We clean photovoltaic roofs on barns and factory halls, and our crews now do it by hand with poles and ropes. We want a solar panel cleaning robot that one operator steers by radio from the ground; our own workshop will assemble it.

1. Thirty robots a year, at a build cost of no more than €28,000 each. Processes and suppliers are open.
2. It works on wet, framed glass modules at slopes up to 45°, at any heading. It turns on the spot and travels at 7 m/min or more.
3. It crosses 20 mm joints between modules at any heading, steps of 5 mm, and clamps that stand 10 mm proud.
4. It cleans a strip at least 1.25 m wide in one pass, and reaches to within 120 mm of a wall on either side.
5. Our support wagons supply everything through a tether: 230 V, at most 800 W; air at 8 bar, 450 Nl/min; demineralised water at up to 6 bar, of which it may use 2 l/min. The tether ends in an M12 S-coded mains plug, two 8 mm hoses for NW 7.2 couplers and a closing steel link.
6. It may hang from the tether. The attachment must take 600 N, rearwards or sideways.
7. If current or air fails, it stays where it is on the roof. A stop on the machine and one on the radio must both work despite any single fault.
8. Two people carry it to the roof. We want 60 kg ready for work. What they carry must pass a 1 m square hatch, and each handhold must take 400 N.
9. It works outdoors in rain and sun, and is wet all day.

## Design

**What a 45° wet roof asks**

My tally of the pieces comes to about 69 kg, so I work the loads at that. On a 45° slope, 69 × 9.81 × sin 45° = 479 N pulls downhill and as much presses on the glass. Wheels or rubber tracks would need a friction coefficient of 1, which wet glass doesn't give. The robot must hold on by suction, and the wagon's air can make the vacuum.

**Decisions**

1. **Two D-shaped loops of feet.** Two straight suction tracks would drag their gripping cups sideways in every turn. A separate turntable would need about ten more cups, with a lift and a drive of its own, and people would have to carry that mass too. Instead each loop has an arc of 336 mm radius about the centre of spin, and a straight run towards the middle. With the arcs gripping, both loops circulate in the same sense and the robot spins without scrubbing. With the straight runs gripping, they circulate in opposite senses and it drives ahead.

2. **Ten feet a loop, two cups a foot.** Ten holders and ten links of 68 mm pitch close the loop. A straight run holds two or three feet. With the loops half a foot pitch apart, at least five feet grip. A cup holds 350 N at 80 kPa below atmosphere, so a foot holds 700 N. I estimate 310 N of pull-off at the worst foot, and 150 N of sideways grip per cup, or 1,500 N for ten. Both are to be tested.

3. **Every foot lifts itself.** A fixed cam would always raise the same run, but here the gripping run changes. Each foot therefore has a 40 mm air cylinder with 35 mm stroke, between two 16 mm guide rods that keep side load off the piston rod. Check valves lock a leg that stops short on a clamp or a higher module.

4. **The track carries the weight.** Two 10 mm plates, 40.4 mm apart, enclose the chain. Rollers of 40 mm carry the weight, and 22 mm rollers on the chain pins run in grooves lined with replaceable 0.8 mm spring steel. The plates are 6061, cut out between their spacers to save mass.

5. **Vacuum only where a foot stands.** Forty ejectors at 12 Nl/min would take 480 Nl/min, more than the wagon gives. Each is switched by its foot's own node board. In the slow crossing of a joint, 16 feet stand: 16 × 2 × 12 = 384 Nl/min.

6. **A roller brush with its motor inside the hood.** The bristles are 1,410 mm long and 160 mm across. A motor in line with the roller would add its 165 mm beyond one end and miss the 120 mm wall limit. It lies under the hood's ridge and drives through a 1:1 toothed belt. Fourteen 0.11 l/min nozzles wet the brush.

7. **A folded shell.** A moulded cover needs a mould for thirty pieces a year. Eight folded 1.5 mm panels, welded to a 4 mm deck, need none, and the cost aim decides for them.

**Each axis: need against capacity**

- Loop drives: straight uphill each loop pulls 240 N, × 0.068 m = 16 N m. On a diagonal I estimate 22 N m on one loop, since the centre of mass lies ahead of the middle. The worm gear motors give 24 N m rated and 45 peak. The brake holds 0.5 × 150 = 75 N m. The sprocket's hub stands in a 6805 bearing in the lower plate.
- Legs: 0.6 MPa × 1,257 mm² = 754 N push and 633 N pull, against an estimated 480 N. The load rollers then see about 400 N of their 500, and the guide rollers 490 N of 900.
- Brush swing: 415 N × 68 mm = 28 N m with the brush down, and much the same fully raised, where the lever is 67 mm, against an estimated 16 N m when it points uphill. Plain bushes on 10 mm bolts carry the arms.
- Roller: 5 N m ÷ 0.08 m = 62 N at the bristle tips, in two self-aligning bearings. Brush drag is to be tested.
- Chain pins and rotary feeds are passive.

**Air, current and water to moving feet**

A rotary union with slip ring stands inside each loop. The first foot turns it through a 95 mm arm and a 170 mm link, which fold as the foot's distance changes. From there a 6 mm hose and a cable run from foot to foot, with slack for the track's corners. Water and motor leads reach the brush through grommets, with slack for its swing.

**Making**

- Track plates, end plates, deck, tray and foot plates: laser-cut. The track plates are then grooved and bored on a router.
- Shell panels, hood and lid: laser-cut and folded.
- Foot holders, chain links and pivot brackets: milled.
- Lift cylinders: 600 a year at 95 mm is 57 m of extrusion, enough to justify a die. Barrel and guide tubes share one profile, which is then bored and milled.
- Frame: sawn 6061 box sections, welded. The loops' seats are machined afterwards, so welding distortion doesn't reach the tracks.
- Pins, spacers, rods and journals: turned. Belt cover: sintered nylon, with no mould.
- Bought: motors, pistons, cups, valves, ejectors, bearings, unions, brush, sensors and the 600 W supply.

**Assembly and service**

1. Join holders and links into a chain. Lay it with its sprocket in the lower plate, close the upper plate and add the motor.
2. Build and test each leg on the bench. Two screws hold it to its holder, so a faulty one is swapped whole; for this its loop comes off the frame, since the skirt covers the screws.
3. Bolt each loop under the frame with four bolts. Its first leg follows, because a cup lies under one of them.
4. Fit the air units, lower the shell, and drop the electrics tray through the deck's opening.
5. Pin on the brush unit, connect it, close the lid and stick the sign on top. For carrying, it comes off with two pivot bolts, one fork pin, its water hose and its two leads, because with it the robot is over 1 m long and 1.5 m wide and won't pass the hatch.

**Check against the brief**

1. Cost: not costed, so €28,000 a robot isn't shown yet. Folded sheet, laser-cut plates, catalogue valves and a single extrusion die serve it.
2. Slope: grip, holding and turning on the spot to be tested at 45°. Speed: 20 rpm × 6 × 68 mm = 8.2 m/min, met by calculation on open glass, but missed at joints on steep roofs, which take short strides; the drive has little rated torque left for tether drag on a diagonal, (24 − 22) N m ÷ 0.068 m = 29 N, to be tested; more drag needs a stronger gear motor. We ask the buyer whether a slower pace at these joints will do.
3. Joints: missed when the robot drives along one. A foot's cup rows are 63 mm apart but 80 mm wide, so a joint running along a loop can vent both cups of all its gripping feet; the robot then halts. Rows 80 + 20 = 100 mm apart would spare one cup but don't fit: outwards the two loops' cups already pass 3 mm apart, and inwards they would meet in the track's corners. Instead the controller sets down the arcs' feet, which stand clear of such a joint, and turns the robot to cross it at a steeper angle, to be tested; likewise where a joint midway between the loops leaves each foot one cup, 350 N against an estimated 310. The buyer must say whether he accepts these turns. Other joints are crossed in short, slow strides, to be tested. Steps: the lips reach 6 mm down, and a leg stops short on a higher module; to be tested. Clamps: raised lips clear the glass by 29 mm, and guard wheels lift the brush; to be tested.
4. Strip: met, 1,410 mm. Wall: met, 90 mm at the belt cover and 59 mm at the other end.
5. Power: 390 W of motors, which draw about 490 W at 80 % efficiency, and 72 W of controls, so 562 W from a 600 W supply. At full load this keeps to the wagon's 800 W from 600 ÷ 800 = 75 % efficiency up, which such supplies surpass: met. Air: 384 Nl/min for the cups of 16 feet leaves 66 for the legs; to be tested, above all while the loops change over at a joint. Water: 14 × 0.11 = 1.5 l/min at 2 bar, and the valve's flow regulator holds it there at 6 bar, under the 2 l/min allowed: met. Connections: met.
6. Tether: met; the eye bolt is rated for 750 kg in any direction, and under a rearward pull its 16 mm anchor sees 600 N × 34 mm ÷ 3,413 mm³ = 6 MPa below the spine. A sideways pull twists it with 600 N × 49 mm ÷ 5,960 mm³ = 5 MPa.
7. Failure: check valves hold legs and cups; how long is to be tested. Stop: two channels and two contactors in series, to be tested by fault insertion.
8. Mass: missed, about 69 kg against 60. Thinner feet, track plates and frame must save what the loads allow, which has to be worked out. All 9 kg would be over a third of the 24 kg that these parts weigh in my tally, so the buyer must be asked about the rest. Without the 12 kg brush unit, two people carry 57 kg. Hatch: met, 896 mm over the skirt screws; the brush unit, 1.56 m long but at most 0.3 m high and deep, goes through end first. Handholds: to be tested, since their load passes through the 4 mm deck to the frame's posts. With the brush on, the centre of mass lies ahead of the front handles' middles, so these handles take all the weight, up to about 385 N each, and the rear ones must be held down. A sign on the lid, 160 × 80 mm, therefore forbids lifting it with the brush on. With the brush off, the centre of mass moves from 73 mm ahead of the centre of spin to (69 × 73 − 12 × 505) ÷ 57 = −18 mm, between the handles' middles at −130 and 48 mm. At 400 N the 18 mm rod sees 16 N m ÷ 573 mm³ = 28 MPa.
9. Weather: stainless screws, anodised track plates and sealed units; to be tested.

**To do next**

The model that follows still lacks the first, and all three hold up its release.

1. Lighten the running gear and frame.
2. Get the buyer's answer on pace and turns at joints, and on the mass still over 60 kg.
3. Price the parts and the workshop's hours against the €28,000.

design.py (build123d, millimetres) builds the pieces and their assembly, and ends with product, the parts list, where each made piece names the folder of its shop programs. Its other words: bodies: what moves as one, the first standing still; joins: how the copies of a body hold; joints: a tree, each at 0 in the pose drawn; loops: pins that close a linkage; couples: gears, screws, belts and cables; cables: drawn only; order: each copy with the way it comes from, and how far; show: about six seconds of the product at work; yearly: how many are made in a year; spec: the ratings, loads, sizes and flows of such a product; drives: what moves each axis; tools: tool points with their payload; balances: it walks, flies, swims or balances. Part 1 of 4:

FILE: design.py
"""Solar panel cleaning robot: two chains of suction feet under a faceted shell, and a hooded roller brush ahead.

x points to the brush, z away from the glass; the origin lies on the glass under the centre of spin.
"""
import math
from functools import cache

from build123d import *


# ---- Track: a D-shaped loop, its arc about the centre of spin, its straight run towards the middle
FEET = 10  # a loop
ARC_R = 336
FIRST_FOOT = -25  # degrees from the middle of the arc
DOWN = (0, 1, 2, 3, 8, 9)  # the feet that stand on the glass
LINK = 68  # chain pitch; also the radius of the track's corners and of the sprocket
ARC_HALF = 54.5  # half the arc's angle, at which twenty links close
CORNER_X = (ARC_R - LINK) * math.sin(math.radians(ARC_HALF))
CORNER_Y = -(ARC_R - LINK) * math.cos(math.radians(ARC_HALF))
CORNERS = [(s * CORNER_X, CORNER_Y) for s in (-1, 1)]  # the right loop is driven in the first, the left in the second: both at the rear

# ---- Track plates
CHAIN_Z, LOAD_ROLLER_D = 150, 40
CHAIN_ROOM = LOAD_ROLLER_D + 0.4  # between the plates; the upper one rests on the load rollers
UPPER_Z = CHAIN_Z + LOAD_ROLLER_D / 2
LOWER_Z = UPPER_Z - CHAIN_ROOM
PLATE_T = 10
PLATE_TOP = UPPER_Z + PLATE_T
PLATE_EDGE, PLATE_EASE = 33, 11  # the load rollers run on this rim; it is rounded off further in the corners, where the feet carry nothing
PLATE_INSIDE, PLATE_TAB, WINDOW_R = 19, 26, 8  # a plate is a ring, with a tab for each spacer
GUIDE_ROLLER = (7, 22, 6)  # track roller LR607
TRACK_W = GUIDE_ROLLER[1] + 0.4  # between the wear bands, which line both flanks of the groove
BAND_T, BAND_GLUE, BAND_GAP = 0.8, 0.05, 1  # a band's ends meet in the driven corner, where the sprocket carries the chain
BAND_OUT = (TRACK_W + BAND_T) / 2
GROOVE_W, GROOVE_DEPTH = TRACK_W + 2 * (BAND_T + BAND_GLUE), 6.5
DRAINS, DRAIN_D = 20, 10  # through the floor of the lower groove
ARM_X = 80  # cross arms of the frame
FRAME_BOLTS = [(s * ARM_X, y) for s in (-1, 1) for y in (-140, -296)]
PLATE_BOLTS = [(s * x, y) for s in (-1, 1) for x, y in ((170, -245), (132, -116))]
SPACERS, SPACER_D = FRAME_BOLTS + PLATE_BOLTS, 18
SPIGOT_D, SPIGOT_L = 12, 2.5  # the spacers' ends locate the plates on each other
SPIGOT_SEAT, SPIGOT_PLAY = 3, 0.15
INDEX_AT, INDEX_L = (0, -ARC_R), 34  # this sensor counts the chain's pins

# ---- Rotary feed for air, current and bus, and the folding arm by which the first foot turns it
FEED_AT = (0, -212)
FEED_D, FEED_SPIGOT = 46, 40
FEED_PCD, FEED_FLANGE = 62, 5
FEED_TOP, FEED_PLUG_X = 215, 11
FEED_OUT_X, FEED_OUT_Z = 19, 103  # the rotor's air outlet
FEED_LEAD_TURN = 35  # degrees from there to its socket
FEED_ARM, FEED_LINK = 95, 170  # they reach from 75 to 265; the pin on the foot runs from 88 to 252
FEED_PIN, FEED_T, FEED_W = (8, -34), 5, 18
FEED_ARM_SCREWS, FEED_LUG_X = [(-9, 0), (9, 0)], (8, 30)
FEED_PIN_D, FEED_PIN_PLAY = 7, 0.3  # shoulder screws DIN 923
CLIP_AT, CLIP_PEG, CLIP_Z = 85, 5, 5
CLIP_Y = (-4, 5)  # hose, cable

# ---- Loop drive
POCKETS, POCKET_PLAY, TOOTH_H = 6, 0.4, 7
SPROCKET_T, SPROCKET_Z = 8, 147
SPROCKET_HOLE_D, SPROCKET_PCD = 24, 88  # under its teeth, to save weight
HUB_D, HUB_PCD = 32, 46
HUB_FLANGE_D, HUB_FLANGE_T = 60, 7
HUB_END_PLAY, HUB_SHOULDER = 1, 28
SHAFT_D = 14
KEY_W, KEY_TOP, KEYWAY_TOP = 5, 9, 9.3  # to DIN 6885
PILOT_BEARING = (25, 37, 7)  # 6805; the hub stands in it
PILOT_SEAT_D, PILOT_SEAT = PILOT_BEARING[1] + 0.02, PILOT_BEARING[2]
PILOT_SHOULDER = 34
GEARBOX_D, GEARBOX_H = 64, 48
GEARBOX_PILOT, GEARBOX_FLANGE, GEARBOX_SEAT = 40, 7, 104
GEARBOX_EARS = [(40, 6), (0, 40), (-40, 6), (0, -62)]
WORM_OFFSET, WORM_Z = 35, 33
MOTOR_D, MOTOR_FROM, MOTOR_TO = 63, 18, 113
BRAKE_D, BRAKE_FROM, BRAKE_L = 45, 26, 30

# ---- Foot: x along the track, y outwards from the line between its two pins
CUP_D, CUP_H = 80, 30
CUPS = [(18, 46), (-35, -17)]  # outer, inner
CUP_TURNS, CUP_BARB, CUP_BARB_Z = (-70, 165), 17, 21  # the cups' side inlets
CUP_TREAD_D = 62
# All cups are drawn seated on their treads; a free lip hangs 6 mm lower and is 4 mm narrower

# ---- Foot holder and link
PIN_D, PIN_L, PIN_PRESS = 9.5, 52, 0.02
PIN_COLLAR_D, PIN_COLLAR_T = 12, 0.7  # stops on the holder
HOLDER_H, HOLDER_R, HOLDER_TAP = 38, 6.5, 15
LUG_T, LUG_R = 6, 8
WEB_FROM, WEB_TO, WEB_END = 9.5, 17.5, 51
WEB_HOLE_X, WEB_HOLE_D = 25, 16  # to save weight
BOSS_W, BOSS_TO = 16, 40.5  # carries the cylinder, between the two load rollers
LOAD_ROLLER_X, LOAD_ROLLER_W = 44, 15
LINK_H, LINK_WEB = 25.6, 6  # 0.4 of play in the clevis
LINK_BOSS_D, LINK_BORE = 18, 9.7

# ---- Leg: a cylinder between two guide rods, which take all side load and moment off its piston rod
BORE, LIFT_WALL, STROKE = 40, 3, 35
LIFT_BACK, LIFT_BOTTOM, LIFT_TOP = 36.5, 76, 139
LIFT_Y, LIFT_R = LIFT_BACK + LIFT_WALL + BORE / 2, LIFT_WALL + BORE / 2
GUIDE_X, GUIDE_R = 35, 11.5
GUIDES = [(s * GUIDE_X, LIFT_BACK + GUIDE_R) for s in (-1, 1)]
GUIDE_BUSH = (16, 18, 11, 24)  # bore, diameter, length under the flange, flange
GUIDE_D, GUIDE_L = 15.9, 103
GUIDE_HOLLOW, GUIDE_HOLLOW_L = 12.2, 76
GUIDE_SPIGOT, GUIDE_TAP = SPIGOT_D - 0.05, 17  # it stands in a seat of the foot plate
ROD_MAGNET = (12, 4)  # on the floor of one rod's hollow; by its field the node reads the leg's height
NECK_W, NECK_TO, NECK_TOP = 28, 52, CHAIN_Z + HOLDER_H / 2  # its slot takes the holder's boss, which stands on the slot's end
NECK_PLAY, NECK_RELIEF = 0.12, 4
LIFT_SCREW_Z = (148, 162)
PISTON_Z, PISTON_H, PISTON_ROD_D = 88, 12, 16
ROD_TAP, ROD_FLATS, ROD_FLAT_L = 14, 14, 6
BORE_TOP = PISTON_Z + PISTON_H + STROKE
CAP_SEAT, CAP_PLAY, CAP_H, CAP_END_PLAY = 41, 0.2, 7, 0.3
CAP_COLLAR = 1.5  # it alone lies in the seat; the cap's O-ring clears the seat and the circlip's groove, and seals in the bore
BORE_LEAD = 30  # degrees; this cone leads the piston's lips and the O-ring from the cap's seat into the bore
CAP_BORE, CAP_LIP, ROD_SEAL_D, ROD_SEAL_H = 16.2, 19.5, 22, 4
SEAL_GROOVE_Z, SEAL_GROOVE_W = 1.5, 4.15
O_RING, O_GROOVE_D, O_GROOVE_W, O_GROOVE_Z = (36, 2), 36.8, 2.5, 3
CIRCLIP_D, CIRCLIP_T, CIRCLIP_SLOT = 42.5, 1.75, 1.85  # DIN 472
CAP_Z = PISTON_Z - CAP_H
CIRCLIP_Z = CAP_Z - CIRCLIP_T
LOWER_PORT, UPPER_PORT, PORT_D = (-7, 90), (-14, 68), 3  # x, z in the back; x, y in the head
ELBOW_Z, ELBOW_L = 9, 16
FOOT_PLATE_T = 8

# ---- Foot manifold: a drilled bar on the cylinder's back, with the leg valve outside and both ejectors and the node inside
MANIFOLD_X, MANIFOLD_T = (-63, 53), 10
MANIFOLD_BOTTOM, MANIFOLD_TOP = 85, 117
MANIFOLD_FACE, MANIFOLD_Y = LIFT_BACK - MANIFOLD_T, LIFT_BACK - MANIFOLD_T / 2
MANIFOLD_SCREWS, MANIFOLD_SINK, MANIFOLD_TAP = [(s * 21.5, 98) for s in (-1, 1)], 4.3, 8.5
FEED_LUG_SCREWS, FEED_LUG_TAP = [(x, MANIFOLD_Y) for x in FEED_LUG_X], 8
RING_Z, HEAD_Z, ROD_Z = 107, 98.5, 89  # galleries: supply, to the cylinder's head, to its rod side
RING_PLUG, ROD_PLUG, GALLERY_PLUG_L = 6, 5, 4  # threaded plugs shut the first, which is drilled from both ends, and the last
GALLERY_TAP = 5
PORT_RING, PORT_RING_SEAT = (4, 1), 0.75  # O-ring round the cylinder's lower port
SLICE_T, SLICE_PORT_D = 10, 2.5  # valve and ejectors are sub-base slices of the 10 mm series, with their own gaskets
SLICE_GRIP, SLICE_TAP = 16, 5  # their M2 screws are sunk
LEG_VALVE_X, LEG_VALVE_Z, LEG_VALVE_H = -53, (59, 145), 42
LEG_VALVE_SCREWS, LEG_VALVE_PLUG_Z = [(LEG_VALVE_X, z) for z in (93.5, 113.5)], 70
EJECTOR_X, EJECTOR_SPAN, EJECTOR_H = -6, (-32, 42), 46  # the upper one is turned over
EJECTOR_WAIST, EJECTOR_OUTLET = (26, 33), (38, -41)
EJECTOR_SCREW_X, EJECTOR_PORT_Z = 8, 3
RING_X, RING_THREAD, RING_TAP = (EJECTOR_X + 48, EJECTOR_X - 48), 7, 5.5  # fittings of the ring hose: in, out
FITTING_D, FITTING_L = 9.8, 18
NODE_W, NODE_FROM, NODE_Z, NODE_WALL = 68, -8, (85.5, 96.5), 1
NODE_SCREWS, NODE_EAR_T, NODE_TAP = [(s * 43, 93.5) for s in (-1, 1)], 3, 6
NODE_LEAD_Z = sum(NODE_Z) / 2
NODE_TEE_X, NODE_TEE_Y, NODE_TEE_W = (-2, -8), -4, 10  # under the box; it carries the ring cable's sockets back to back: in, out
NODE_SOCKET_Z = (74, 80)  # one plug passes under the feed lug, the other over the raised foot plate
NODE_THREAD, NODE_PITCH, NODE_THREAD_L = 8, 1, 6  # M8 x 1 to IEC 61076-2-104
NODE_PLUG_D, NODE_PLUG_L, NODE_NUT_L, NODE_PLUG_TAIL = 9.6, 30, 9, 6
NODE_BOARD, NODE_LEDGE = (64, 31, 1), 2  # it lies on a ledge at each end

# ---- Shell
OUTLINE = [(-436, 210), (-436, -210), (-149, -445), (149, -445), (380, -256), (380, 256), (149, 445), (-149, 445)]
REAR, REAR_RIGHT, RIGHT, FRONT_RIGHT, FRONT, FRONT_LEFT, LEFT, REAR_LEFT = range(8)
SHEET, BEND_R, SEAM = 1.5, 2, 0.05
STEP_IN, DECK_IN = 16, 118
DECK_Z, DECK_T = 318, 4
DECK_TOP = DECK_Z + DECK_T
SHELL_PROFILE = [(0, 112), (0, 176), (STEP_IN, 190), (STEP_IN, 230), (DECK_IN + 2, DECK_Z)]  # inwards, height
SKIRT, STEP, UPPER_SKIRT, SHOULDER = range(4)
DECK_OPENING = [(-286, -118), (-250, -150), (215, -195), (215, 195), (-250, 150), (-286, 118)]
SKIRT_HOLES = [(-105, 133), (0, 154), (105, 133)]
REAR_SKIRT_HOLES = [(-127, 133), (127, 133)]
STRIP_T, STRIP_RIM = 4, 11
STRIP_FACETS = (REAR_RIGHT, RIGHT, FRONT_RIGHT, FRONT_LEFT, LEFT, REAR_LEFT)
SENSOR_FACETS = (REAR_RIGHT, FRONT_RIGHT, FRONT_LEFT, REAR_LEFT)
SENSOR_W, SENSOR_BOTTOM = 20, 80
SENSOR_T, SENSOR_TOP = 12, 148
SENSOR_SCREW_Z, SENSOR_SINK = (128, 140), 3.5
WINDOW_W, WINDOW_T = 284, 3
WINDOW_FROM, WINDOW_TO = 6, 130  # along the shoulder
WINDOW_SCREWS = [(s * x, up) for s in (-1, 1) for x, up in ((130, 19), (124, 116))]
INLET_AT = (-68, 32)  # the mains plug
INLET_ROOM = 26  # it sits in the shell's metal, and passes the window freely
WINDOW_OPENING = (156, 14, 112, 8, 32)  # width, from, to, radius, middle
PORT_Z, COUPLER_Y = 209, 60
PORT_HOLE_D = 16.4  # for M16 bulkhead parts
BUTTON_Y, BUTTON_BODY = -150, 24
EYE_Z, EYE_THREAD, EYE_COLLAR, EYE_HOLE = 150, 12, 30, 36
EYE_BOSS_D, EYE_BOSS_L = 36, 13
ROD_SLOT = (44, 36, 102, 6, 0)  # in the front shoulder
SHELL_GROMMETS, GROMMET_D = [(-100, 42), (100, 42)], 20
LID_OUTLINE = [(-278, 118), (-278, -118), (-236, -159), (172, -224), (246, -160), (246, 160), (172, 224), (-236, 159)]
LID_TOP, LID_FLARE = 376, 14
LID_T = 1.2
LID_FOOT, LID_SEAM, LID_HOLE_D = 19, 0.4, 5
SIGN_AT, SIGN_SIZE = (-41, 0), (160, 80, 0.5)  # midway between the handles; it forbids lifting with the brush on
LID_SCREWS = {REAR: (0,), REAR_RIGHT: (0,), RIGHT: (-150, 20, 180), LEFT: (-180, -20, 150), REAR_LEFT: (0,)}  # along each foot
HANDLE_D, HANDLE_R = 18, 27
HANDLE_SPAN, HANDLE_H = 160, 58
HANDLES = [(-130, 268, 33), (48, 297, -10)]  # middle and angle of the left ones

# ---- Frame
# It is welded in a jig. The seats of both loops and of the deck, and all its threads, are machined afterwards
FRAME_H, FRAME_WALL, FRAME_CORNER = 40, 2.5, 2  # box sections
LOOP_BOSS_D, LOOP_BOSS_TAP, LOOP_BOSS_PROUD = 20, 16, 4  # their spigots locate a loop, which drops out from below after four bolts
LOOP_BOSS_L = LOOP_BOSS_PROUD + FRAME_H
FRAME_Z = PLATE_TOP + LOOP_BOSS_PROUD
FRAME_TOP = FRAME_Z + FRAME_H
SPINE_W, CROSS_W, CROSS_TO = 80, 40, 320
ADAPTER_X, ADAPTER_W, ADAPTER_T = OUTLINE[FRONT][0] - STEP_IN - SHEET, 480, 12  # flat bars at both ends of the spine
ANCHOR_X, ANCHOR_W, ANCHOR_T, ANCHOR_BOTTOM = OUTLINE[REAR][0] + 25, 80, 16, 128
SPINE_FROM, SPINE_TO = ANCHOR_X + ANCHOR_T, ADAPTER_X - ADAPTER_T
SHELL_SHIFT = 3  # the shell is lowered so far ahead of its place, and slid back on to the adapter; the deck has slots for it
POST_D, POST_Y, POST_H = 20, 252, DECK_Z - FRAME_TOP
POSTS = [(sx * ARM_X, sy * POST_Y) for sx in (-1, 1) for sy in (-1, 1)]
PAD_L, PAD_W, PAD_T = 72, 40, 8  # takes the threads for the brush cylinder's bracket
RIVET_D, RIVET_HEAD = 6, 1  # rivet nuts M4

# ---- Brush unit; outlines are x, z
BRUSH_X, BRUSH_D, BRUSH_L = 522, 160, 1410
BRUSH_Z = BRUSH_D / 2
HOOD_X, BEAM_Z = 440, 142
HOOD_T = 1.2
HOOD_PROFILE = [(HOOD_X, BEAM_Z), (HOOD_X, 185), (498, 225), (542, 225), (596, 170), (622, 40)]
HOOD_SCREW_Y, HOOD_SCREW_Z = (-710, -595, -480, -260, -100, 100, 260, 480, 595, 710), 160
END_Y, END_T = 745, 8
END_LOWER = [(590, 30), (494, 30), (454, 76)]  # the end plates' corners below the hood
GUARD_AT, GUARD_LEAN = (592, 34), 20  # a guard arm runs down each end plate to a wheel
GUARD_L, GUARD_W, GUARD_SCREWS_AT = 112, 28, (46, 100)
GUARD_SHIFT = 12  # slots, to set the wheel higher as the bristles wear
WHEEL_D, WHEEL_W, WHEEL_STUD, WHEEL_STANDOFF = 50, 14, 12, 9
END_COVER = [(494, 176), (512, 176), (554, 64), (530, 34), (510, 34), (484, 70)]  # over the idle bearing
END_COVER_SCREWS = [(503, 166), (520, 42)]
HUB_CAP_D, HUB_CAP_HOLE = 30, 16
END_SCREWS = [(1, 16), (1, 56), (2, 20), (3, 36), (4, 30), (4, 100)]  # face of the hood, distance along it
PIPE_AT, PIPE_D, PIPE_L = (415, 58), 18, 1390
INLET_Y, SADDLE_H = -420, 28
HANGER_Y, HANGER_T, HANGER_W = 460, 8, 32
VALVE_Y, VALVE_EARS, VALVE_PORT_Y = -330, 24, 27
SWING_ARM_Y, SWING_ARM_T, EYE_R = 200, 12, 14
PIVOT_REACH = 28
PIVOT = (ADAPTER_X + SHEET + PIVOT_REACH, PORT_Z)

# ---- Brush pivots and lift
SWING = (-2, 31)  # degrees up; the ends of the cylinder's 40 mm stroke are the stops
ROD_THREAD = 10  # M10 x 1.25; screwing the rod out of its fork lowers the brush, by 8 mm in all
FORK_L, FORK_W, FORK_SLOT, FORK_DEPTH, FORK_NOSE = 40, 20, 10.2, 20, 12  # rod fork to ISO 8140, DIN 71752 G10x20
FORK_GROOVE_D, FORK_GROOVE_W = 8, 1.05  # in its pin, for a clip DIN 6799
TONGUE_T, TONGUE_L = 9.6, 22  # the lever is thinned for it, to so far under its eye
LEVER_BUSH_L = 9
PIVOT_D, BUSH_D, BUSH_FLANGE = 10, 12, 1
BRACKET_W, BRACKET_H, BRACKET_BASE = 76, 32, 10
BRACKET_GAP, BRACKET_LUG, BRACKET_R = 14, 11, 12
BRACKET_Y, BRACKET_SCREW = SWING_ARM_Y + 0.2, 30  # the arms have 0.4 of end play
CHEEKS_W, CHEEKS_H = BRACKET_GAP + 2 * BRACKET_LUG, PIVOT_REACH + BRACKET_H / 2
LEVER_EYE = (405, 278)
RAM_FOOT = (130, FRAME_TOP + PAD_T + PIVOT_REACH)  # the air cylinder's rear eye
RAM_L = math.dist(RAM_FOOT, LEVER_EYE)
RAM_D, RAM_ROD_D = 36, 12
RAM_BARREL, RAM_PORTS = (20, 140), (32, 128)
RAM_ELBOW_Y, RAM_ELBOW_Z, RAM_SWITCH_X = 16, 25, 50

# ---- Inside the hood
BEAM_W, BEAM_H = 15, 30
BEAM_X, BEAM_TOP = HOOD_X + HOOD_T, BEAM_Z + BEAM_H
BEAM_HOLE_D, BEAM_HOLE_PITCH = 18, 25  # along its middle, to save weight
BEAM_SCREW_Z = (BEAM_Z + 8, BEAM_TOP - 8)
HOOD_GROMMET = (500, 38)
CORE_D, CORE_WALL, CORE_L = 40, 2, 1440  # the roller's tube
SLEEVE_D = 48  # the brush's plastic core
PLUG_L, PLUG_PLAY = 26, 0.3  # the journals' ends in the tube
JOURNAL_D = 15
STUB_D, STUB_L = 12, 31
STUB_FLAT, FLAT_FROM = 1, 7
FLANGE_BOLTS, FLANGE_T, HOUSING_H, INSERT_L = 53, 6.5, 13, 17.5  # flange bearing KFL002
BELT_PITCH, BELT_TEETH, BELT_W = 5, 68, 15  # HTD 5M
PULLEY_TEETH, PULLEY_L, PULLEY_HUB = 24, 28, 8
PULLEY_R, PULLEY_Y = PULLEY_TEETH * BELT_PITCH / (2 * math.pi), END_Y + END_T + 3
BRUSH_MOTOR_Z = BRUSH_Z + (BELT_TEETH - PULLEY_TEETH) * BELT_PITCH / 2
BRUSH_MOTOR_D, BRUSH_MOTOR_L = 52, 165
BRUSH_GEAR_D, BRUSH_GEAR_L, BRUSH_SHAFT_L = 56, 50, 32
BRUSH_MOTOR_PILOT, BRUSH_MOTOR_PCD = 32, 58  # its three screws stand clear of pulley and belt
BRUSH_MOTOR_EAR, BRUSH_MOTOR_EAR_T = 14, 9
BELT_SHIFT = 5  # the motor slides in slots to tighten the belt
COVER_DEPTH, COVER_WALL = 42, 2.5
COVER_SCREWS = [(476, 186), (582, 148), (570, 44), (474, 108)]
PIPE_WALL, INLET_D = 2.5, 6
PLUG_THREAD, PLUG_PITCH = 14, 1.5  # the pipe's ends open for flushing
JETS, JET_PITCH = 14, 100
JET_D, JET_AIM = 0.4, 33  # 1.5 l/min in all at 2 bar; degrees below the level. Each fan is 110 wide where it meets the bristles
NOZZLE_THREAD, NOZZLE_H = 5, 6

# ---- Electrics and air
TRAY_X, TRAY_W = (-284, 100), 266
TRAY_T, TRAY_LIFT, TRAY_BOSS_D = 4, 10, 14
TRAY_TOP = FRAME_TOP + TRAY_LIFT + TRAY_T
TRAY_SCREWS = [(sx * ARM_X, sy * 122) for sx in (-1, 1) for sy in (-1, 1)] + [(-277, 0)]
EARTH_STUD, SHELL_EARTH, EARTH_RING_T = (-276, -70), (-200, 166), 0.8
EAR_T, EAR_OUT = 3, 6
SOCKET_D, SOCKET_H = 11, 10
# Sealed units: size, the axis that their two ears lie on, and the keyed sockets on top
SUPPLY = ((125, 240, 43), "y", [(-30, 68), (-40, -30), (38, 76)])  # mains, earth, 24 V
DRIVER = ((58, 50, 32), "x", [(-16, -13), (-16, 13), (16, -13), (16, 13)])  # bus in, bus out, motor, power
CONTACTOR = ((58, 50, 52), "x", [(-19, -13), (0, -13), (19, -13), (-19, 13), (0, 13), (19, 13)])  # three outputs, coils, logic, power
RECEIVER = ((34, 44, 14), "y", [(8, 10)])
REGULATOR = ((48, 44, 40), "y", [(-14, -12), (-14, 12), (14, -12), (14, 0), (14, 12)])  # air in, pressure switch, three outlets
BRUSH_VALVE = ((36, 56, 30), "y", [(x, y) for x in (-9, 9) for y in (-16, 0, 16)])  # lead, set point, air in; outlet, switch, outlet
BRUSH_REGULATOR = ((36, 56, 40), "y", [(-9, 0), (9, -16), (9, 16)])  # air in, air out, set point
SUPPLY_AT, CONTACTOR_AT = (-205.5, 0, TRAY_TOP), (58, 87, TRAY_TOP)
DRIVERS_AT = [(58, y, TRAY_TOP) for y in (-87, -29, 29)]
ON_RIVETS = FRAME_TOP + RIVET_HEAD
RECEIVER_AT, REGULATOR_AT = (-368, 0, ON_RIVETS), (-312, 0, ON_RIVETS)
BRUSH_REGULATOR_AT, BRUSH_VALVE_AT = ((ARM_X, s * 192, ON_RIVETS) for s in (-1, 1))
BOX_AT, BOX_SIZE = (-63, 0, TRAY_TOP), (152, 200, 48)
BOX_WALL, BOX_LID_H, BOX_BOSS_H = 3, 12, 14
BOX_EARS = [(sx * 60, sy * (BOX_SIZE[1] / 2 + EAR_OUT)) for sx in (-1, 1) for sy in (-1, 1)]
BOX_LID_SCREWS = [(sx * (BOX_SIZE[0] / 2 - 6), sy * (BOX_SIZE[1] / 2 - 6)) for sx in (-1, 1) for sy in (-1, 1)]
BOARD_SIZE, BOARD_T = (138, 140), 1.6
BOARD_HOLES, BOARD_HOLE_D = [(sx * 64, sy * 50) for sx in (-1, 1) for sy in (-1, 1)], 3.2
TERMINAL_X = [(k - 3.5) * 15 for k in range(8)]  # eight plugs along each of two edges
ENTRY_Z, ENTRY_SLOT = BOX_BOSS_H + BOARD_T + 3.5, (118, 14)
ENTRY_CABLES = (5, 4, 4, 4, 5, 4, 4, 4)

# ---- Depths of blind threads, and the chamfer that leads into a fit
ARM_TAP, BEAM_END_TAP, END_TAP = 17, 15, 10
HANDLE_TAP, POST_TAP, TRAY_TAP = 16, 15, 7
HANGER_TAP, JOURNAL_TAP, PIPE_TAP = 12, 12, 14
LEAD = 0.5

CLEAR = {2: 2.4, 3: 3.4, 4: 4.5, 5: 5.5, 6: 6.6, 8: 9, 12: 13.5}  # clearance holes
PITCH = {2: 0.4, 3: 0.5, 4: 0.7, 5: 0.8, 6: 1, 7: 1, 8: 1.25, 12: 1.75}  # metric coarse threads
X, Y, Z = Vector(1, 0, 0), Vector(0, 1, 0), Vector(0, 0, 1)
UP = (Align.CENTER, Align.CENTER, Align.MIN)
CUT = Mode.SUBTRACT
SIDE = Plane.XZ  # sketches in x, z


# ---- Features
def facing(at, way):
    """A place whose z points along way."""
    return Plane(Vector(at), z_dir=way).location


def polar(r, angle, about=(0, 0)):
    return about[0] + r * math.cos(math.radians(angle)), about[1] + r * math.sin(math.radians(angle))


def bearing_of(point, centre):
    return math.degrees(math.atan2(point[1] - centre[1], point[0] - centre[0]))


def bolt_circle(d, count, first=0, about=(0, 0)):
    return [polar(d / 2, first + 360 * k / count, about) for k in range(count)]


def block(x, y, z, mode=Mode.ADD):
    """A box over three spans; a single size is centred."""
    spans = [s if isinstance(s, tuple) else (-s / 2, s / 2) for s in (x, y, z)]
    with Locations(tuple((a + b) / 2 for a, b in spans)):
        Box(*(abs(b - a) for a, b in spans), mode=mode)


def boss(points, d, length, way=Z, mode=Mode.ADD):
    with Locations(*(facing(p, way) for p in points)):
        Cylinder(d / 2, length, align=UP, mode=mode)


def holes(points, d, depth, way=Z):
    boss(points, d, depth, way, CUT)


def tapped(points, d, depth, way=Z):
    """Blind threads, the core drilled three pitches deeper."""
    holes(points, d, depth, way)
    holes(points, d - PITCH[d], depth + 3 * PITCH[d], way)


def lead_in(points, d, way=Z, size=LEAD):
    """Chamfers the mouths of holes."""
    with Locations(*(facing(p, way) for p in points)):
        Cone(d / 2 + size, d / 2, size, align=UP, mode=CUT)


def bored(points, d, low, high):
    """Fitting holes along z, with a lead-in at each end."""
    holes(at_z(points, low), d, high - low)
    lead_in(at_z(points, low), d)
    lead_in(at_z(points, high), d, -Z)


def at_z(points, z):
    return [(x, y, z) for x, y in points]


def at_y(points, y):
    return [(x, y, z) for x, z in points]


def rounded(points, radius=0):
    """A polygon with rounded corners; a third number is that corner's own radius."""
    with BuildSketch() as sketch:
        turning = sum(a[0] * b[1] - a[1] * b[0] for a, b in zip(points, points[1:] + points[:1]))
        Polygon(*(p[:2] for p in points[::1 if turning > 0 else -1]), align=None)
        for p in points:
            if r := p[2] if len(p) > 2 else radius:
                fillet(sketch.vertices().sort_by_distance((*p[:2], 0))[0], r)
    return sketch.sketch


def slot(start, end, width):
    """A sketch of a slot between two centres."""
    with BuildSketch() as sketch:
        with Locations(Vector(start) / 2 + Vector(end) / 2):
            SlotCenterToCenter(math.dist(start, end), width, rotation=bearing_of(end, start))
    return sketch.sketch


def mirrored(right):
    """An outline from its right half."""
    return right + [(-x, *rest) for x, *rest in right[::-1]]


def turned(profile):
    """Revolves an outline of radius and height about z."""
    revolve(SIDE * rounded(profile), Axis.Z)


def chamfered_ends(part, size):
    """Breaks the outer edges of both end faces."""
    ends = part.faces().filter_by(Plane.XY).group_by(Axis.Z)
    chamfer([e for f in ends[0] + ends[-1] for e in f.outer_wire().edges()], size)


# ---- Folded sheet
def flats(profile, sheet=SHEET):
    """For a section given by its outer face, the metal on the right: each flat's plane and length, and the turn after it (right is positive)."""
    points = [Vector(0, *p) for p in profile]
    ways = [(b - a).normalized() for a, b in zip(points, points[1:])]
    turns = [math.degrees(math.atan2(b.cross(a).X, a.dot(b))) for a, b in zip(ways, ways[1:])] + [0]
    back = [0] + [(BEND_R + sheet * (t > 0)) * math.tan(math.radians(abs(t) / 2)) for t in turns]
    return [(Plane(a + way * back[k], x_dir=X, z_dir=X.cross(way)), (b - a).length - back[k] - back[k + 1], turns[k])
            for k, (a, b, way) in enumerate(zip(points, points[1:], ways))]


def fold(profile, spans, place=Location(), sheet=SHEET):
    """Flats and bends along a profile; spans are the sheet's ends in x at each point of it."""
    for (plane, length, turn), (a, b), (c, d) in zip(flats(profile, sheet), spans, spans[1:]):
        here = place * plane.location
        if length > 0.01:
            extrude(here * rounded([(a, 0), (b, 0), (d, length), (c, length)]), -sheet)
        if turn:
            edge = Location((0, length, 0), (90, 0, 0)) * rounded([(c, -sheet), (d, -sheet), (d, 0), (c, 0)])
            axis = Axis((0, length, -sheet - BEND_R), -X) if turn > 0 else Axis((0, length, BEND_R), X)
            revolve(here * edge, axis.located(here), abs(turn))


def facet(outline, k):
    """Side k of an outline: its place (x along it, y inwards), its length, and the mitres at its ends."""
    points = [Vector(outline[(k + i) % len(outline)]) for i in (-1, 0, 1, 2)]
    before, way, after = (b - a for a, b in zip(points, points[1:]))
    mitres = [math.tan(math.radians(way.get_angle(other) / 2)) for other in (before, after)]
    return Plane((points[1] + points[2]) / 2, x_dir=way, z_dir=Z).location, way.length, mitres


def mitred(outline, k, profile, seam, sheet=SHEET):
    """Ends for fold() at which the inner faces of neighbouring sides meet."""
    _, length, (first, last) = facet(outline, k)
    ends = [[plane.from_local_coords((0, s, -sheet)).Y for s in (0, run)] for plane, run, _ in flats(profile, sheet)]
    inward = [ends[0][0], *(max(a[1], b[0]) for a, b in zip(ends, ends[1:])), ends[-1][1]]
    return [(-length / 2 + d * first + seam, length / 2 - d * last - seam) for d in inward]


def inset(outline, d):
    corners = [facet(outline, k) for k in range(len(outline))]
    return [tuple((place * Pos(-length / 2 + d * mitres[0], d, 0)).position)[:2] for place, length, mitres in corners]


def pierce(plane, spots, d):
    holes([plane.from_local_coords((*p, 0)) for p in spots], d, SHEET, -plane.z_dir)


def cut_out(plane, width, low, high, r, middle=0):
    a, b = middle - width / 2, middle + width / 2
    extrude(plane * rounded([(a, low), (b, low), (b, high), (a, high)], r), -SHEET, mode=CUT)


SHELL_FLATS = [plane for plane, _, _ in flats(SHELL_PROFILE)]
FACETS = [facet(OUTLINE, k)[0] for k in range(len(OUTLINE))]


def by_height(flat, spots):
    """Spots on an upright flat of the shell, given by their height above the glass."""
    return [(x, z - SHELL_FLATS[flat].origin.Z) for x, z in spots]


BRACKET_HOLES = [(s * BRACKET_Y + t * BRACKET_SCREW, PORT_Z) for s in (-1, 1) for t in (-1, 1)]
PORTS = [(-COUPLER_Y, PORT_Z), (COUPLER_Y, PORT_Z), (-BUTTON_Y, PORT_Z)]
# For each side of the shell: round holes (flat, spots, diameter) and openings (flat, width, from, to, radius, middle)
PANEL_HOLES = {k: [(SKIRT, by_height(SKIRT, SKIRT_HOLES), CLEAR[5])] for k in STRIP_FACETS} | {
    REAR: [(SKIRT, by_height(SKIRT, REAR_SKIRT_HOLES), CLEAR[5]), (SKIRT, by_height(SKIRT, [(0, EYE_Z)]), EYE_HOLE),
           (UPPER_SKIRT, by_height(UPPER_SKIRT, PORTS), PORT_HOLE_D), (SHOULDER, WINDOW_SCREWS, 5.4), (SHOULDER, [INLET_AT], PORT_HOLE_D)],
    FRONT: [(UPPER_SKIRT, by_height(UPPER_SKIRT, BRACKET_HOLES), 10), (SHOULDER, SHELL_GROMMETS, GROMMET_D)]}
PANEL_OPENINGS = {REAR: [(SHOULDER, *WINDOW_OPENING)], FRONT: [(SHOULDER, *ROD_SLOT)]}


def panel(k):
    with BuildPart() as part:
        fold(SHELL_PROFILE, mitred(OUTLINE, k, SHELL_PROFILE, SEAM))
        for flat, spots, d in PANEL_HOLES[k]:
            pierce(SHELL_FLATS[flat], spots, d)
        for flat, *sizes in PANEL_OPENINGS.get(k, []):
            cut_out(SHELL_FLATS[flat], *sizes)
    return part.part


def make_rear_panel():
    return panel(REAR)


def make_front_panel():
    return panel(FRONT)


def make_side_panel():
    return panel(RIGHT)


def make_rear_right_panel():
    return panel(REAR_RIGHT)


def make_rear_left_panel():
    return panel(REAR_LEFT)


def make_front_right_panel():
    return panel(FRONT_RIGHT)


def make_front_left_panel():
    return panel(FRONT_LEFT)


LID_WALL = math.atan2(LID_TOP - DECK_TOP - LID_T, LID_FLARE)
LID_BEND = (BEND_R + LID_T) * math.tan(LID_WALL / 2)  # the top is flat from here inwards
LID_FOOTED = [(-LID_FLARE - LID_FOOT, DECK_TOP + LID_T), (-LID_FLARE, DECK_TOP + LID_T), (0, LID_TOP), (LID_BEND, LID_TOP)]
LID_PROFILES = [LID_FOOTED if k in LID_SCREWS else LID_FOOTED[1:] for k in range(len(LID_OUTLINE))]
LID_SCREW_IN = -LID_FLARE - LID_FOOT + 8
LID_HOLES = [tuple((facet(LID_OUTLINE, k)[0] * Pos(x, LID_SCREW_IN, 0)).position)[:2] for k, row in LID_SCREWS.items() for x in row]
HANDLE_PLACES = [Location((x, s * y, DECK_TOP), (0, 0, s * turn)) for s in (-1, 1) for x, y, turn in HANDLES]
HANDLE_FEET = [tuple((place * Pos(s * HANDLE_SPAN / 2, 0, 0)).position)[:2] for place in HANDLE_PLACES for s in (-1, 1)]


def make_lid():
    with BuildPart() as part:
        extrude(Pos(0, 0, LID_TOP) * rounded(inset(LID_OUTLINE, LID_BEND)), -LID_T)
        for k, profile in enumerate(LID_PROFILES):
            fold(profile, mitred(LID_OUTLINE, k, profile, LID_SEAM, LID_T), facet(LID_OUTLINE, k)[0], LID_T)
        holes(at_z(LID_HOLES, DECK_TOP), LID_HOLE_D, LID_T)
    return part.part


def make_deck():
    with BuildPart() as part:
        extrude(rounded(inset(OUTLINE, DECK_IN), 3), DECK_T)
        extrude(rounded(DECK_OPENING, 20), DECK_T, mode=CUT)
        holes(HANDLE_FEET, CLEAR[8], DECK_T)
        for x, y in POSTS:
            extrude(slot((x - SHELL_SHIFT, y), (x + SHELL_SHIFT, y), 7), DECK_T, mode=CUT)
        holes(LID_HOLES + [SHELL_EARTH], 4, DECK_T)  # M4
    return part.part


def make_handle():
    x = HANDLE_SPAN / 2
    with BuildPart() as part:
        with BuildLine(SIDE):
            FilletPolyline((-x, 0), (-x, HANDLE_H), (x, HANDLE_H), (x, 0), radius=HANDLE_R)
        with BuildSketch(Plane((-x, 0, 0))):
            Circle(HANDLE_D / 2)
        sweep()
        tapped([(-x, 0), (x, 0)], 8, HANDLE_TAP)
    return part.part


def make_skirt_strip():
    """Stiffens the skirt's free edge and carries an edge sensor."""
    (x, low), (_, high) = SKIRT_HOLES[2], SKIRT_HOLES[1]
    x, rim = x + STRIP_RIM, STRIP_RIM
    with BuildPart() as part:
        extrude(rounded(mirrored([(x, low - rim), (x, low + rim), (40, low + rim), (rim, high + rim)]), 5), STRIP_T)
        holes(SKIRT_HOLES, 5, STRIP_T)  # M5
        holes([(0, z) for z in SENSOR_SCREW_Z], 4, STRIP_T)  # M4
    return part.part


def make_rear_strip():
    x, z = REAR_SKIRT_HOLES[1]
    with BuildPart() as part:
        with BuildSketch():
            with Locations((0, z)):
                RectangleRounded(2 * (x + STRIP_RIM), 2 * STRIP_RIM, 5)
        extrude(amount=STRIP_T)
        holes([(0, EYE_Z)], EYE_HOLE, STRIP_T)
        holes(REAR_SKIRT_HOLES, 5, STRIP_T)  # M5
    return part.part


def make_window():
    """Black acrylic, which lets the radio through."""
    x = WINDOW_W / 2
    with BuildPart() as part:
        extrude(rounded([(-x, WINDOW_FROM), (x, WINDOW_FROM), (x, WINDOW_TO), (-x, WINDOW_TO)], 3), WINDOW_T)
        holes(WINDOW_SCREWS, 5.5, WINDOW_T)  # room to grow in the sun
        holes([INLET_AT], INLET_ROOM, WINDOW_T)
    return part.part


# ---- Running gear
def track_outline(out, ease=0):
    """The chain line, grown by out; ease adds to its corners' radius."""
    r, y, corner = ARC_R + out, CORNER_Y + LINK + out, LINK + out + ease
    half = math.degrees(math.acos((corner - y) / (r - corner)))
    x = (r - corner) * math.sin(math.radians(half))
    with BuildSketch() as sketch:
        with BuildLine():
            arc = CenterArc((0, 0), r, -90 - half, 2 * half)
            RadiusArc(arc @ 1, (x, y), -corner)
            Line((x, y), (-x, y))
            RadiusArc((-x, y), arc @ 0, -corner)
        make_face()
    return sketch.sketch


def gearbox_screws(drive_at):
    return [(drive_at[0] + x, drive_at[1] + y) for x, y in GEARBOX_EARS]


def plate_windows(drive_at, bridge):
    """What is left open inside the ring, between the spacers' tabs, the drive's seat and the feed's bridge."""
    with BuildSketch() as sketch:
        add(track_outline(-PLATE_INSIDE))
        for x, y in SPACERS + gearbox_screws(drive_at)[-1:]:
            on_track = (x, CORNER_Y + LINK) if y > CORNER_Y else polar(ARC_R, bearing_of((x, y), (0, 0)))
            add(slot((x, y), on_track, PLATE_TAB), mode=CUT)
        with Locations(drive_at):
            Circle(GEARBOX_SEAT / 2, mode=CUT)
        if bridge:
            with Locations(FEED_AT):
                Circle(FEED_PCD / 2 + 9, mode=CUT)
                Rectangle(PLATE_TAB, ARC_R, mode=CUT)
    opening = [wire.offset_2d(-WINDOW_R) for wire in sketch.wires() if Face(wire).area > PLATE_TAB ** 2]
    return [Face(wire.offset_2d(WINDOW_R)) for wire in opening]


def track_plate(part, way, drive_at, bridge=False):
    """What all four plates share. The grooved face lies at z = 0, and the metal towards way."""
    extrude(track_outline(PLATE_EDGE, PLATE_EASE), PLATE_T, dir=way)
    extrude(track_outline(GROOVE_W / 2) - track_outline(-GROOVE_W / 2), GROOVE_DEPTH, dir=way, mode=CUT)
    rim, island = part.faces().filter_by(lambda face: abs(face.center().Z) < 0.01).sort_by(SortBy.AREA)
    chamfer(rim.inner_wires()[0].edges() + island.edges(), LEAD)
    for window in plate_windows(drive_at, bridge):
        extrude(window, PLATE_T, dir=way, mode=CUT)
    holes(SPACERS, SPIGOT_D, SPIGOT_SEAT, way)
    lead_in(SPACERS, SPIGOT_D, way)


FEED_SCREWS = bolt_circle(FEED_PCD, 3, 90, FEED_AT)
HUB_SCREWS = bolt_circle(HUB_PCD, 3, 60)


def lower_plate(drive_at):
    with BuildPart() as part:
        track_plate(part, -Z, drive_at, bridge=True)
        holes([track_point((k + 0.5) * LAP / DRAINS) for k in range(DRAINS)], DRAIN_D, PLATE_T, -Z)
        holes(PLATE_BOLTS, 6, PLATE_T, -Z)  # M6
        holes(FRAME_BOLTS, CLEAR[6], PLATE_T, -Z)
        holes([FEED_AT], FEED_SPIGOT + 0.6, PLATE_T, -Z)
        holes(FEED_SCREWS, 5, PLATE_T, -Z)  # M5
        holes([drive_at], PILOT_SEAT_D, PILOT_SEAT, -Z)
        lead_in([drive_at], PILOT_SEAT_D, -Z)
        holes([drive_at], PILOT_SHOULDER, PLATE_T, -Z)
    return part.part


def upper_plate(drive_at):
    with BuildPart() as part:
        track_plate(part, Z, drive_at)
        holes(PLATE_BOLTS, CLEAR[6], PLATE_T)
        bored(FRAME_BOLTS, SPIGOT_D, 0, PLATE_T)  # the frame's spigots stand in these from above
        holes([drive_at], GEARBOX_PILOT, PLATE_T)
        lead_in([drive_at], GEARBOX_PILOT)
        holes(gearbox_screws(drive_at), 5, PLATE_T)  # M5
        holes([INDEX_AT], 8, PLATE_T)  # M8 x 1
    return part.part


def make_right_lower_track_plate():
    return lower_plate(CORNERS[0])


def make_left_lower_track_plate():
    return lower_plate(CORNERS[1])


def make_right_upper_track_plate():
    return upper_plate(CORNERS[0])


def make_left_upper_track_plate():
    return upper_plate(CORNERS[1])


CORNER_TURN = 180 - ARC_HALF
CORNER_APEX = 90 - CORNER_TURN / 2


def wear_band(out):
    """Hard stainless strip on edge, open in the second corner."""
    with BuildPart() as part:
        with BuildSketch():
            add(track_outline(out + BAND_T / 2))
            add(track_outline(out - BAND_T / 2), mode=CUT)
            with Locations(polar(LINK + out, CORNER_APEX, CORNERS[1])):
                Rectangle(4 * BAND_T, BAND_GAP, CORNER_APEX, mode=CUT)
        extrude(amount=GROOVE_DEPTH / 2, both=True)
    return part.part


def make_outer_wear_band():
    return wear_band(BAND_OUT)


def make_inner_wear_band():
    return wear_band(-BAND_OUT)


def make_plate_spacer():
    with BuildPart() as part:
        boss([(0, 0, -SPIGOT_L)], SPIGOT_D - SPIGOT_PLAY, CHAIN_ROOM + 2 * SPIGOT_L)
        chamfered_ends(part, LEAD)
        Cylinder(SPACER_D / 2, CHAIN_ROOM, align=UP)
        holes([(0, 0, -SPIGOT_L)], CLEAR[6], CHAIN_ROOM + 2 * SPIGOT_L)
    return part.part


def make_sprocket():
    seat = LINK_BOSS_D / 2 + POCKET_PLAY
    chord = LINK * math.cos(math.pi / POCKETS)
    tooth = [(0, 0), (chord, seat - LINK / 2), (chord + TOOTH_H, seat + 1.5 - LINK / 2, 1.5),
             (chord + TOOTH_H, LINK / 2 - seat - 1.5, 1.5), (chord, LINK / 2 - seat)]
    with BuildPart() as part:
        with BuildSketch():
            RegularPolygon(LINK, POCKETS)
            with PolarLocations(0, POCKETS, 180 / POCKETS):
                add(rounded(tooth))
            with PolarLocations(LINK, POCKETS):
                Circle(seat, mode=CUT)
        extrude(amount=SPROCKET_T)
        holes([(0, 0)], HUB_D + 0.3, SPROCKET_T)
        holes(HUB_SCREWS, CLEAR[5], SPROCKET_T)
        holes(bolt_circle(SPROCKET_PCD, POCKETS, 180 / POCKETS), SPROCKET_HOLE_D, SPROCKET_T)
    return part.part


HUB_SEAT, HUB_TOP = LOWER_Z - SPROCKET_Z, UPPER_Z - HUB_END_PLAY - SPROCKET_Z
HUB_BOTTOM = HUB_SEAT - PILOT_BEARING[2]


def make_sprocket_hub():
    """The sprocket seats at z = 0. The hub stands in the lower plate, and the motor's shaft slides in from above."""
    with BuildPart() as part:
        boss([(0, 0, HUB_BOTTOM)], PILOT_BEARING[0], PILOT_BEARING[2])
        boss([(0, 0, HUB_SEAT)], HUB_SHOULDER, -HUB_SEAT)
        boss([(0, 0)], HUB_D, HUB_TOP)
        chamfered_ends(part, LEAD)
        boss([(0, 0)], HUB_FLANGE_D, HUB_FLANGE_T, -Z)
        bored([(0, 0)], SHAFT_D, HUB_BOTTOM, HUB_TOP)
        block((0, KEYWAY_TOP), KEY_W, (HUB_BOTTOM, HUB_TOP), CUT)
        holes(HUB_SCREWS, 5, HUB_FLANGE_T, -Z)  # M5
    return part.part


def holder_outline(root=0):
    pin, end, lug, half = (LINK / 2, 0), (WEB_END, WEB_FROM), LINK / 2 - LUG_R, (BOSS_W - NECK_PLAY) / 2
    tangent = polar(LUG_R, bearing_of(end, pin) - math.degrees(math.acos(LUG_R / math.dist(end, pin))), pin)
    right = [(half, BOSS_TO, 1), (half, WEB_TO, root), (WEB_END, WEB_TO, 1), end, tangent, (lug, 0), (lug, WEB_FROM, HOLDER_R)]
    with BuildSketch() as sketch:
        add(rounded(mirrored(right)))
        with GridLocations(LINK, 0, 2, 1):
            Circle(LUG_R)
    return sketch.sketch


HOLDER_PINS = [(-LINK / 2, 0), (LINK / 2, 0)]
HOLDER_STUDS = [(s * LOAD_ROLLER_X, WEB_TO, 0) for s in (-1, 1)]
HOLDER_HOLES = [(s * WEB_HOLE_X, WEB_TO, 0) for s in (-1, 1)]
HOLDER_SCREWS = [(0, BOSS_TO, z - CHAIN_Z) for z in LIFT_SCREW_Z]
STEP_FROM, STEP_Z = LIFT_BACK - 1, LIFT_TOP - CHAIN_Z  # the boss is stepped to stand on the cylinder

def make_foot_holder():
    with BuildPart() as part:
        extrude(holder_outline(), HOLDER_H / 2, both=True)
        block(2 * LINK, (-LINK, WEB_FROM), HOLDER_H - 2 * LUG_T, CUT)
        block(BOSS_W, (STEP_FROM, BOSS_TO), (-HOLDER_H, STEP_Z), CUT)
        bored(HOLDER_PINS, PIN_D - PIN_PRESS, -HOLDER_H / 2, HOLDER_H / 2)
        holes(HOLDER_STUDS, 6, WEB_TO - WEB_FROM, -Y)  # M6
        holes(HOLDER_HOLES, WEB_HOLE_D, WEB_TO - WEB_FROM, -Y)
        tapped(HOLDER_SCREWS, 6, HOLDER_TAP, -Y)
    return part.part


def make_chain_link():
    with BuildPart() as part:
        with BuildSketch():
            SlotCenterToCenter(LINK, LINK_BOSS_D)
        extrude(amount=LINK_WEB)
        boss(HOLDER_PINS, LINK_BOSS_D, LINK_H)
        bored(HOLDER_PINS, LINK_BORE, 0, LINK_H)
    return part.part


PIN_SHOULDER, PIN_LEAD = PIN_L / 2 - GUIDE_ROLLER[2], 0.3
PIN_SEAT_D = GUIDE_ROLLER[0] + 0.01  # m5; the groove's floor keeps a roller from coming off


def make_chain_pin():
    """Its collar stops on the holder, and each guide roller on a shoulder."""
    with BuildPart() as part:
        Cylinder(PIN_SEAT_D / 2, PIN_L)
        chamfered_ends(part, PIN_LEAD)
        Cylinder(PIN_D / 2, 2 * PIN_SHOULDER)
        boss([(0, 0, HOLDER_H / 2)], PIN_COLLAR_D, PIN_COLLAR_T)
    return part.part


LIFT_AXIS = (0, LIFT_Y)
YOKE_Z = CUP_H + FOOT_PLATE_T
NECK_HOLES = [(0, LIFT_BACK, z) for z in LIFT_SCREW_Z]
CONE_Z, CONE_L = CAP_Z + CAP_COLLAR + CAP_END_PLAY, (CAP_SEAT - BORE) / 2 / math.tan(math.radians(BORE_LEAD))


def lift_section():
    """The extruded profile: a barrel and two guide tubes on a flat back."""
    with BuildSketch() as sketch:
        with Locations(LIFT_AXIS):
            Circle(LIFT_R)
        add(slot(*GUIDES, 2 * GUIDE_R))
    return sketch.sketch


def neck_outline():
    return rounded(mirrored([(NECK_W / 2, LIFT_BACK), (NECK_W / 2, NECK_TO, 3)]))


def make_lift_cylinder():
    with BuildPart() as part:
        extrude(Pos(0, 0, LIFT_BOTTOM) * lift_section(), LIFT_TOP - LIFT_BOTTOM)
        extrude(Pos(0, 0, LIFT_TOP) * neck_outline(), NECK_TOP - LIFT_TOP)
        block(BOSS_W, (LIFT_BACK, BOSS_TO), (LIFT_TOP, NECK_TOP), CUT)
        block(NECK_W, (LIFT_BACK, BOSS_TO), (LIFT_TOP, LIFT_TOP + NECK_RELIEF), CUT)
        holes(NECK_HOLES, CLEAR[6], NECK_TO - LIFT_BACK, Y)
        mouth = [(*LIFT_AXIS, LIFT_BOTTOM)]
        holes(mouth, BORE, BORE_TOP - LIFT_BOTTOM)
        holes(mouth, CAP_SEAT, CONE_Z - LIFT_BOTTOM)
        with Locations((*LIFT_AXIS, CONE_Z)):
            Cone(CAP_SEAT / 2, BORE / 2, CONE_L, align=UP, mode=CUT)
        lead_in(mouth, CAP_SEAT)
        holes([(*LIFT_AXIS, CIRCLIP_Z)], CIRCLIP_D, CIRCLIP_SLOT)
        bored(GUIDES, GUIDE_BUSH[1], LIFT_BOTTOM, LIFT_TOP)
        holes(at_y([LOWER_PORT], LIFT_BACK), PORT_D, 2 * LIFT_WALL, Y)
        holes([(*UPPER_PORT, BORE_TOP)], 5, LIFT_TOP - BORE_TOP)  # M5
        tapped(at_y(MANIFOLD_SCREWS, LIFT_BACK), 4, MANIFOLD_TAP, Y)
    return part.part


def make_cylinder_cap():
    with BuildPart() as part:
        Cylinder((BORE - CAP_PLAY) / 2, CAP_H, align=UP)
        boss([(0, 0)], CAP_SEAT - CAP_PLAY, CAP_COLLAR)
        holes([(0, 0, O_GROOVE_Z)], CAP_SEAT, O_GROOVE_W)
        boss([(0, 0)], O_GROOVE_D, CAP_H)
        holes([(0, 0)], CAP_BORE, CAP_H)
        holes([(0, 0, SEAL_GROOVE_Z)], CAP_LIP, CAP_H)
        holes([(0, 0, SEAL_GROOVE_Z)], ROD_SEAL_D, SEAL_GROOVE_W)
        lead_in([(0, 0, CAP_H)], CAP_LIP, -Z)
    return part.part


PISTON_ROD_L = PISTON_Z - YOKE_Z


def spanner_flats():
    for s in (-1, 1):
        block((s * ROD_FLATS / 2, s * PISTON_ROD_D), PISTON_ROD_D, (0, ROD_FLAT_L), CUT)


def make_piston_rod():
    with BuildPart() as part:
        Cylinder(PISTON_ROD_D / 2, PISTON_ROD_L, align=UP)
        chamfered_ends(part, LEAD)
        tapped([(0, 0)], 8, ROD_TAP)
        tapped([(0, 0, PISTON_ROD_L)], 8, ROD_TAP, -Z)
        spanner_flats()
    return part.part


def make_guide_rod():
    """Its shoulder stands on the foot plate at z = 0."""
    with BuildPart() as part:
        Cylinder(GUIDE_D / 2, GUIDE_L, align=UP)
        boss([(0, 0)], GUIDE_SPIGOT, SPIGOT_L, -Z)
        chamfered_ends(part, LEAD)
        tapped([(0, 0, -SPIGOT_L)], 8, GUIDE_TAP)
        holes([(0, 0, GUIDE_L)], GUIDE_HOLLOW, GUIDE_HOLLOW_L, -Z)
        spanner_flats()
    return part.part


ROD_SCREWS = [*GUIDES, LIFT_AXIS]


def make_foot_plate():
    (x, y), rim, (inner_x, inner_y) = GUIDES[1], 10, CUPS[1]
    with BuildPart() as part:
        extrude(rounded([(inner_x + rim - 2, inner_y - rim), (4, y - rim - 2, 14), (x + rim, y - rim - 2), (x + rim, y + rim),
                         (0, LIFT_Y + rim + 1, 20), (-x - rim, y + rim), (inner_x - rim, inner_y - rim)], 7), FOOT_PLATE_T)
        holes(CUPS, 8, FOOT_PLATE_T)  # M8
        holes(ROD_SCREWS, CLEAR[8], FOOT_PLATE_T)
        holes(at_z(GUIDES, FOOT_PLATE_T), SPIGOT_D, SPIGOT_SEAT, -Z)
        lead_in(at_z(GUIDES, FOOT_PLATE_T), SPIGOT_D, -Z)
    return part.part


# Holes in the manifold's inner and outer face, as x and z; and its galleries, as mouth, way, thread and length
RING_PORTS = [(x, RING_Z) for x in RING_X]
EJECTOR_PORTS = [(EJECTOR_X, RING_Z + s * EJECTOR_PORT_Z) for s in (-1, 1)]
EJECTOR_SCREWS = [(EJECTOR_X + t * EJECTOR_SCREW_X, RING_Z + s * SLICE_T / 2) for s in (-1, 1) for t in (-1, 1)]
LEG_VALVE_PORTS = [(LEG_VALVE_X, z) for z in (RING_Z, HEAD_Z, ROD_Z)]
RING_MOUTHS = [(x, MANIFOLD_Y, RING_Z) for x in MANIFOLD_X]
ROD_MOUTH, HEAD_MOUTH = ((MANIFOLD_X[0], MANIFOLD_Y, z) for z in (ROD_Z, HEAD_Z))
GALLERIES = [*((mouth, way, RING_PLUG, (MANIFOLD_X[1] - MANIFOLD_X[0]) / 2 + 1) for mouth, way in zip(RING_MOUTHS, (X, -X))),
             (ROD_MOUTH, X, ROD_PLUG, LOWER_PORT[0] + PORT_D / 2 - MANIFOLD_X[0]),
             (HEAD_MOUTH, X, 5, LEG_VALVE_X + SLICE_PORT_D / 2 - MANIFOLD_X[0])]
PORT_RING_D, RING_CORE_L = PORT_RING[0] + 2 * PORT_RING[1], RING_TAP + 1.5 * PITCH[RING_THREAD]


def make_foot_manifold():
    with BuildPart() as part:
        block(MANIFOLD_X, (MANIFOLD_FACE, LIFT_BACK), (MANIFOLD_BOTTOM, MANIFOLD_TOP))
        for mouth, way, size, length in GALLERIES:
            holes([mouth], size, GALLERY_TAP, way)
            holes([mouth], size - PITCH[size], length, way)
        holes(at_y(RING_PORTS, MANIFOLD_FACE), RING_THREAD, RING_TAP, Y)  # M7
        holes(at_y(RING_PORTS, MANIFOLD_FACE), RING_THREAD - PITCH[RING_THREAD], RING_CORE_L, Y)
        holes(at_y(EJECTOR_PORTS, MANIFOLD_FACE), SLICE_PORT_D, MANIFOLD_T / 2, Y)
        tapped(at_y(EJECTOR_SCREWS, MANIFOLD_FACE), 2, SLICE_TAP, Y)
        tapped(at_y(NODE_SCREWS, MANIFOLD_FACE), 3, NODE_TAP, Y)
        for d, depth in ((CLEAR[4], MANIFOLD_T), (8, MANIFOLD_SINK)):
            holes(at_y(MANIFOLD_SCREWS, MANIFOLD_FACE), d, depth, Y)
        holes(at_y(LEG_VALVE_PORTS, LIFT_BACK), SLICE_PORT_D, MANIFOLD_T / 2, -Y)
        tapped(at_y(LEG_VALVE_SCREWS, LIFT_BACK), 2, SLICE_TAP, -Y)
        for d, depth in ((PORT_D, MANIFOLD_T / 2), (PORT_RING_D, PORT_RING_SEAT)):
            holes(at_y([LOWER_PORT], LIFT_BACK), d, depth, -Y)
        tapped(at_z(FEED_LUG_SCREWS, MANIFOLD_BOTTOM), 4, FEED_LUG_TAP)
    return part.part


def make_node_board():
    with BuildPart() as part:
        Box(*NODE_BOARD, align=UP)
    return part.part


def make_feed_arm():
    with BuildPart() as part:
        extrude(slot(FEED_ARM_SCREWS[0], (FEED_ARM, 0), FEED_W), FEED_T)
        holes(FEED_ARM_SCREWS, CLEAR[4], FEED_T)
        holes([(FEED_ARM, 0)], 5, FEED_T)  # M5
    return part.part


def make_feed_link():
    """From the arm's end at the origin to the pin on the foot."""
    with BuildPart() as part:
        extrude(slot((0, 0), (FEED_LINK, 0), FEED_W), FEED_T)
        holes([(0, 0), (FEED_LINK, 0)], FEED_PIN_D + FEED_PIN_PLAY, FEED_T)
        holes([(CLIP_AT, 0)], CLIP_PEG, FEED_T)
    return part.part


def make_feed_lug():
    """Under the first foot's manifold, its back against the cylinder."""
    (left, right), (_, low), rim, back = FEED_LUG_X, FEED_PIN, FEED_W / 2, LIFT_BACK - 0.2
    with BuildPart() as part:
        extrude(rounded([(left + rim, low - rim), (left + rim, MANIFOLD_Y - rim), (right + rim, MANIFOLD_Y - rim), (right + rim, back),
                         (left - rim, back), (left - rim, low - rim)], 6), FEED_T)
        holes(FEED_LUG_SCREWS, CLEAR[4], FEED_T)
        holes([FEED_PIN], 5, FEED_T)  # M5
    return part.part


# ---- Frame: box sections and flat bars, TIG-welded
def ears(unit, at=(0, 0)):
    (length, width, _), axis, _ = unit
    x, y = (length / 2 + EAR_OUT, 0) if axis == "x" else (0, width / 2 + EAR_OUT)
    return [(at[0] + s * x, at[1] + s * y) for s in (-1, 1)]


def box_section(width, length, plane):
    with BuildSketch(plane) as section:
        RectangleRounded(width, FRAME_H, FRAME_CORNER)
        Rectangle(width - 2 * FRAME_WALL, FRAME_H - 2 * FRAME_WALL, mode=CUT)
    extrude(section.sketch, length)


BRACKET_SCREWS = [(0, s * BRACKET_SCREW) for s in (-1, 1)]
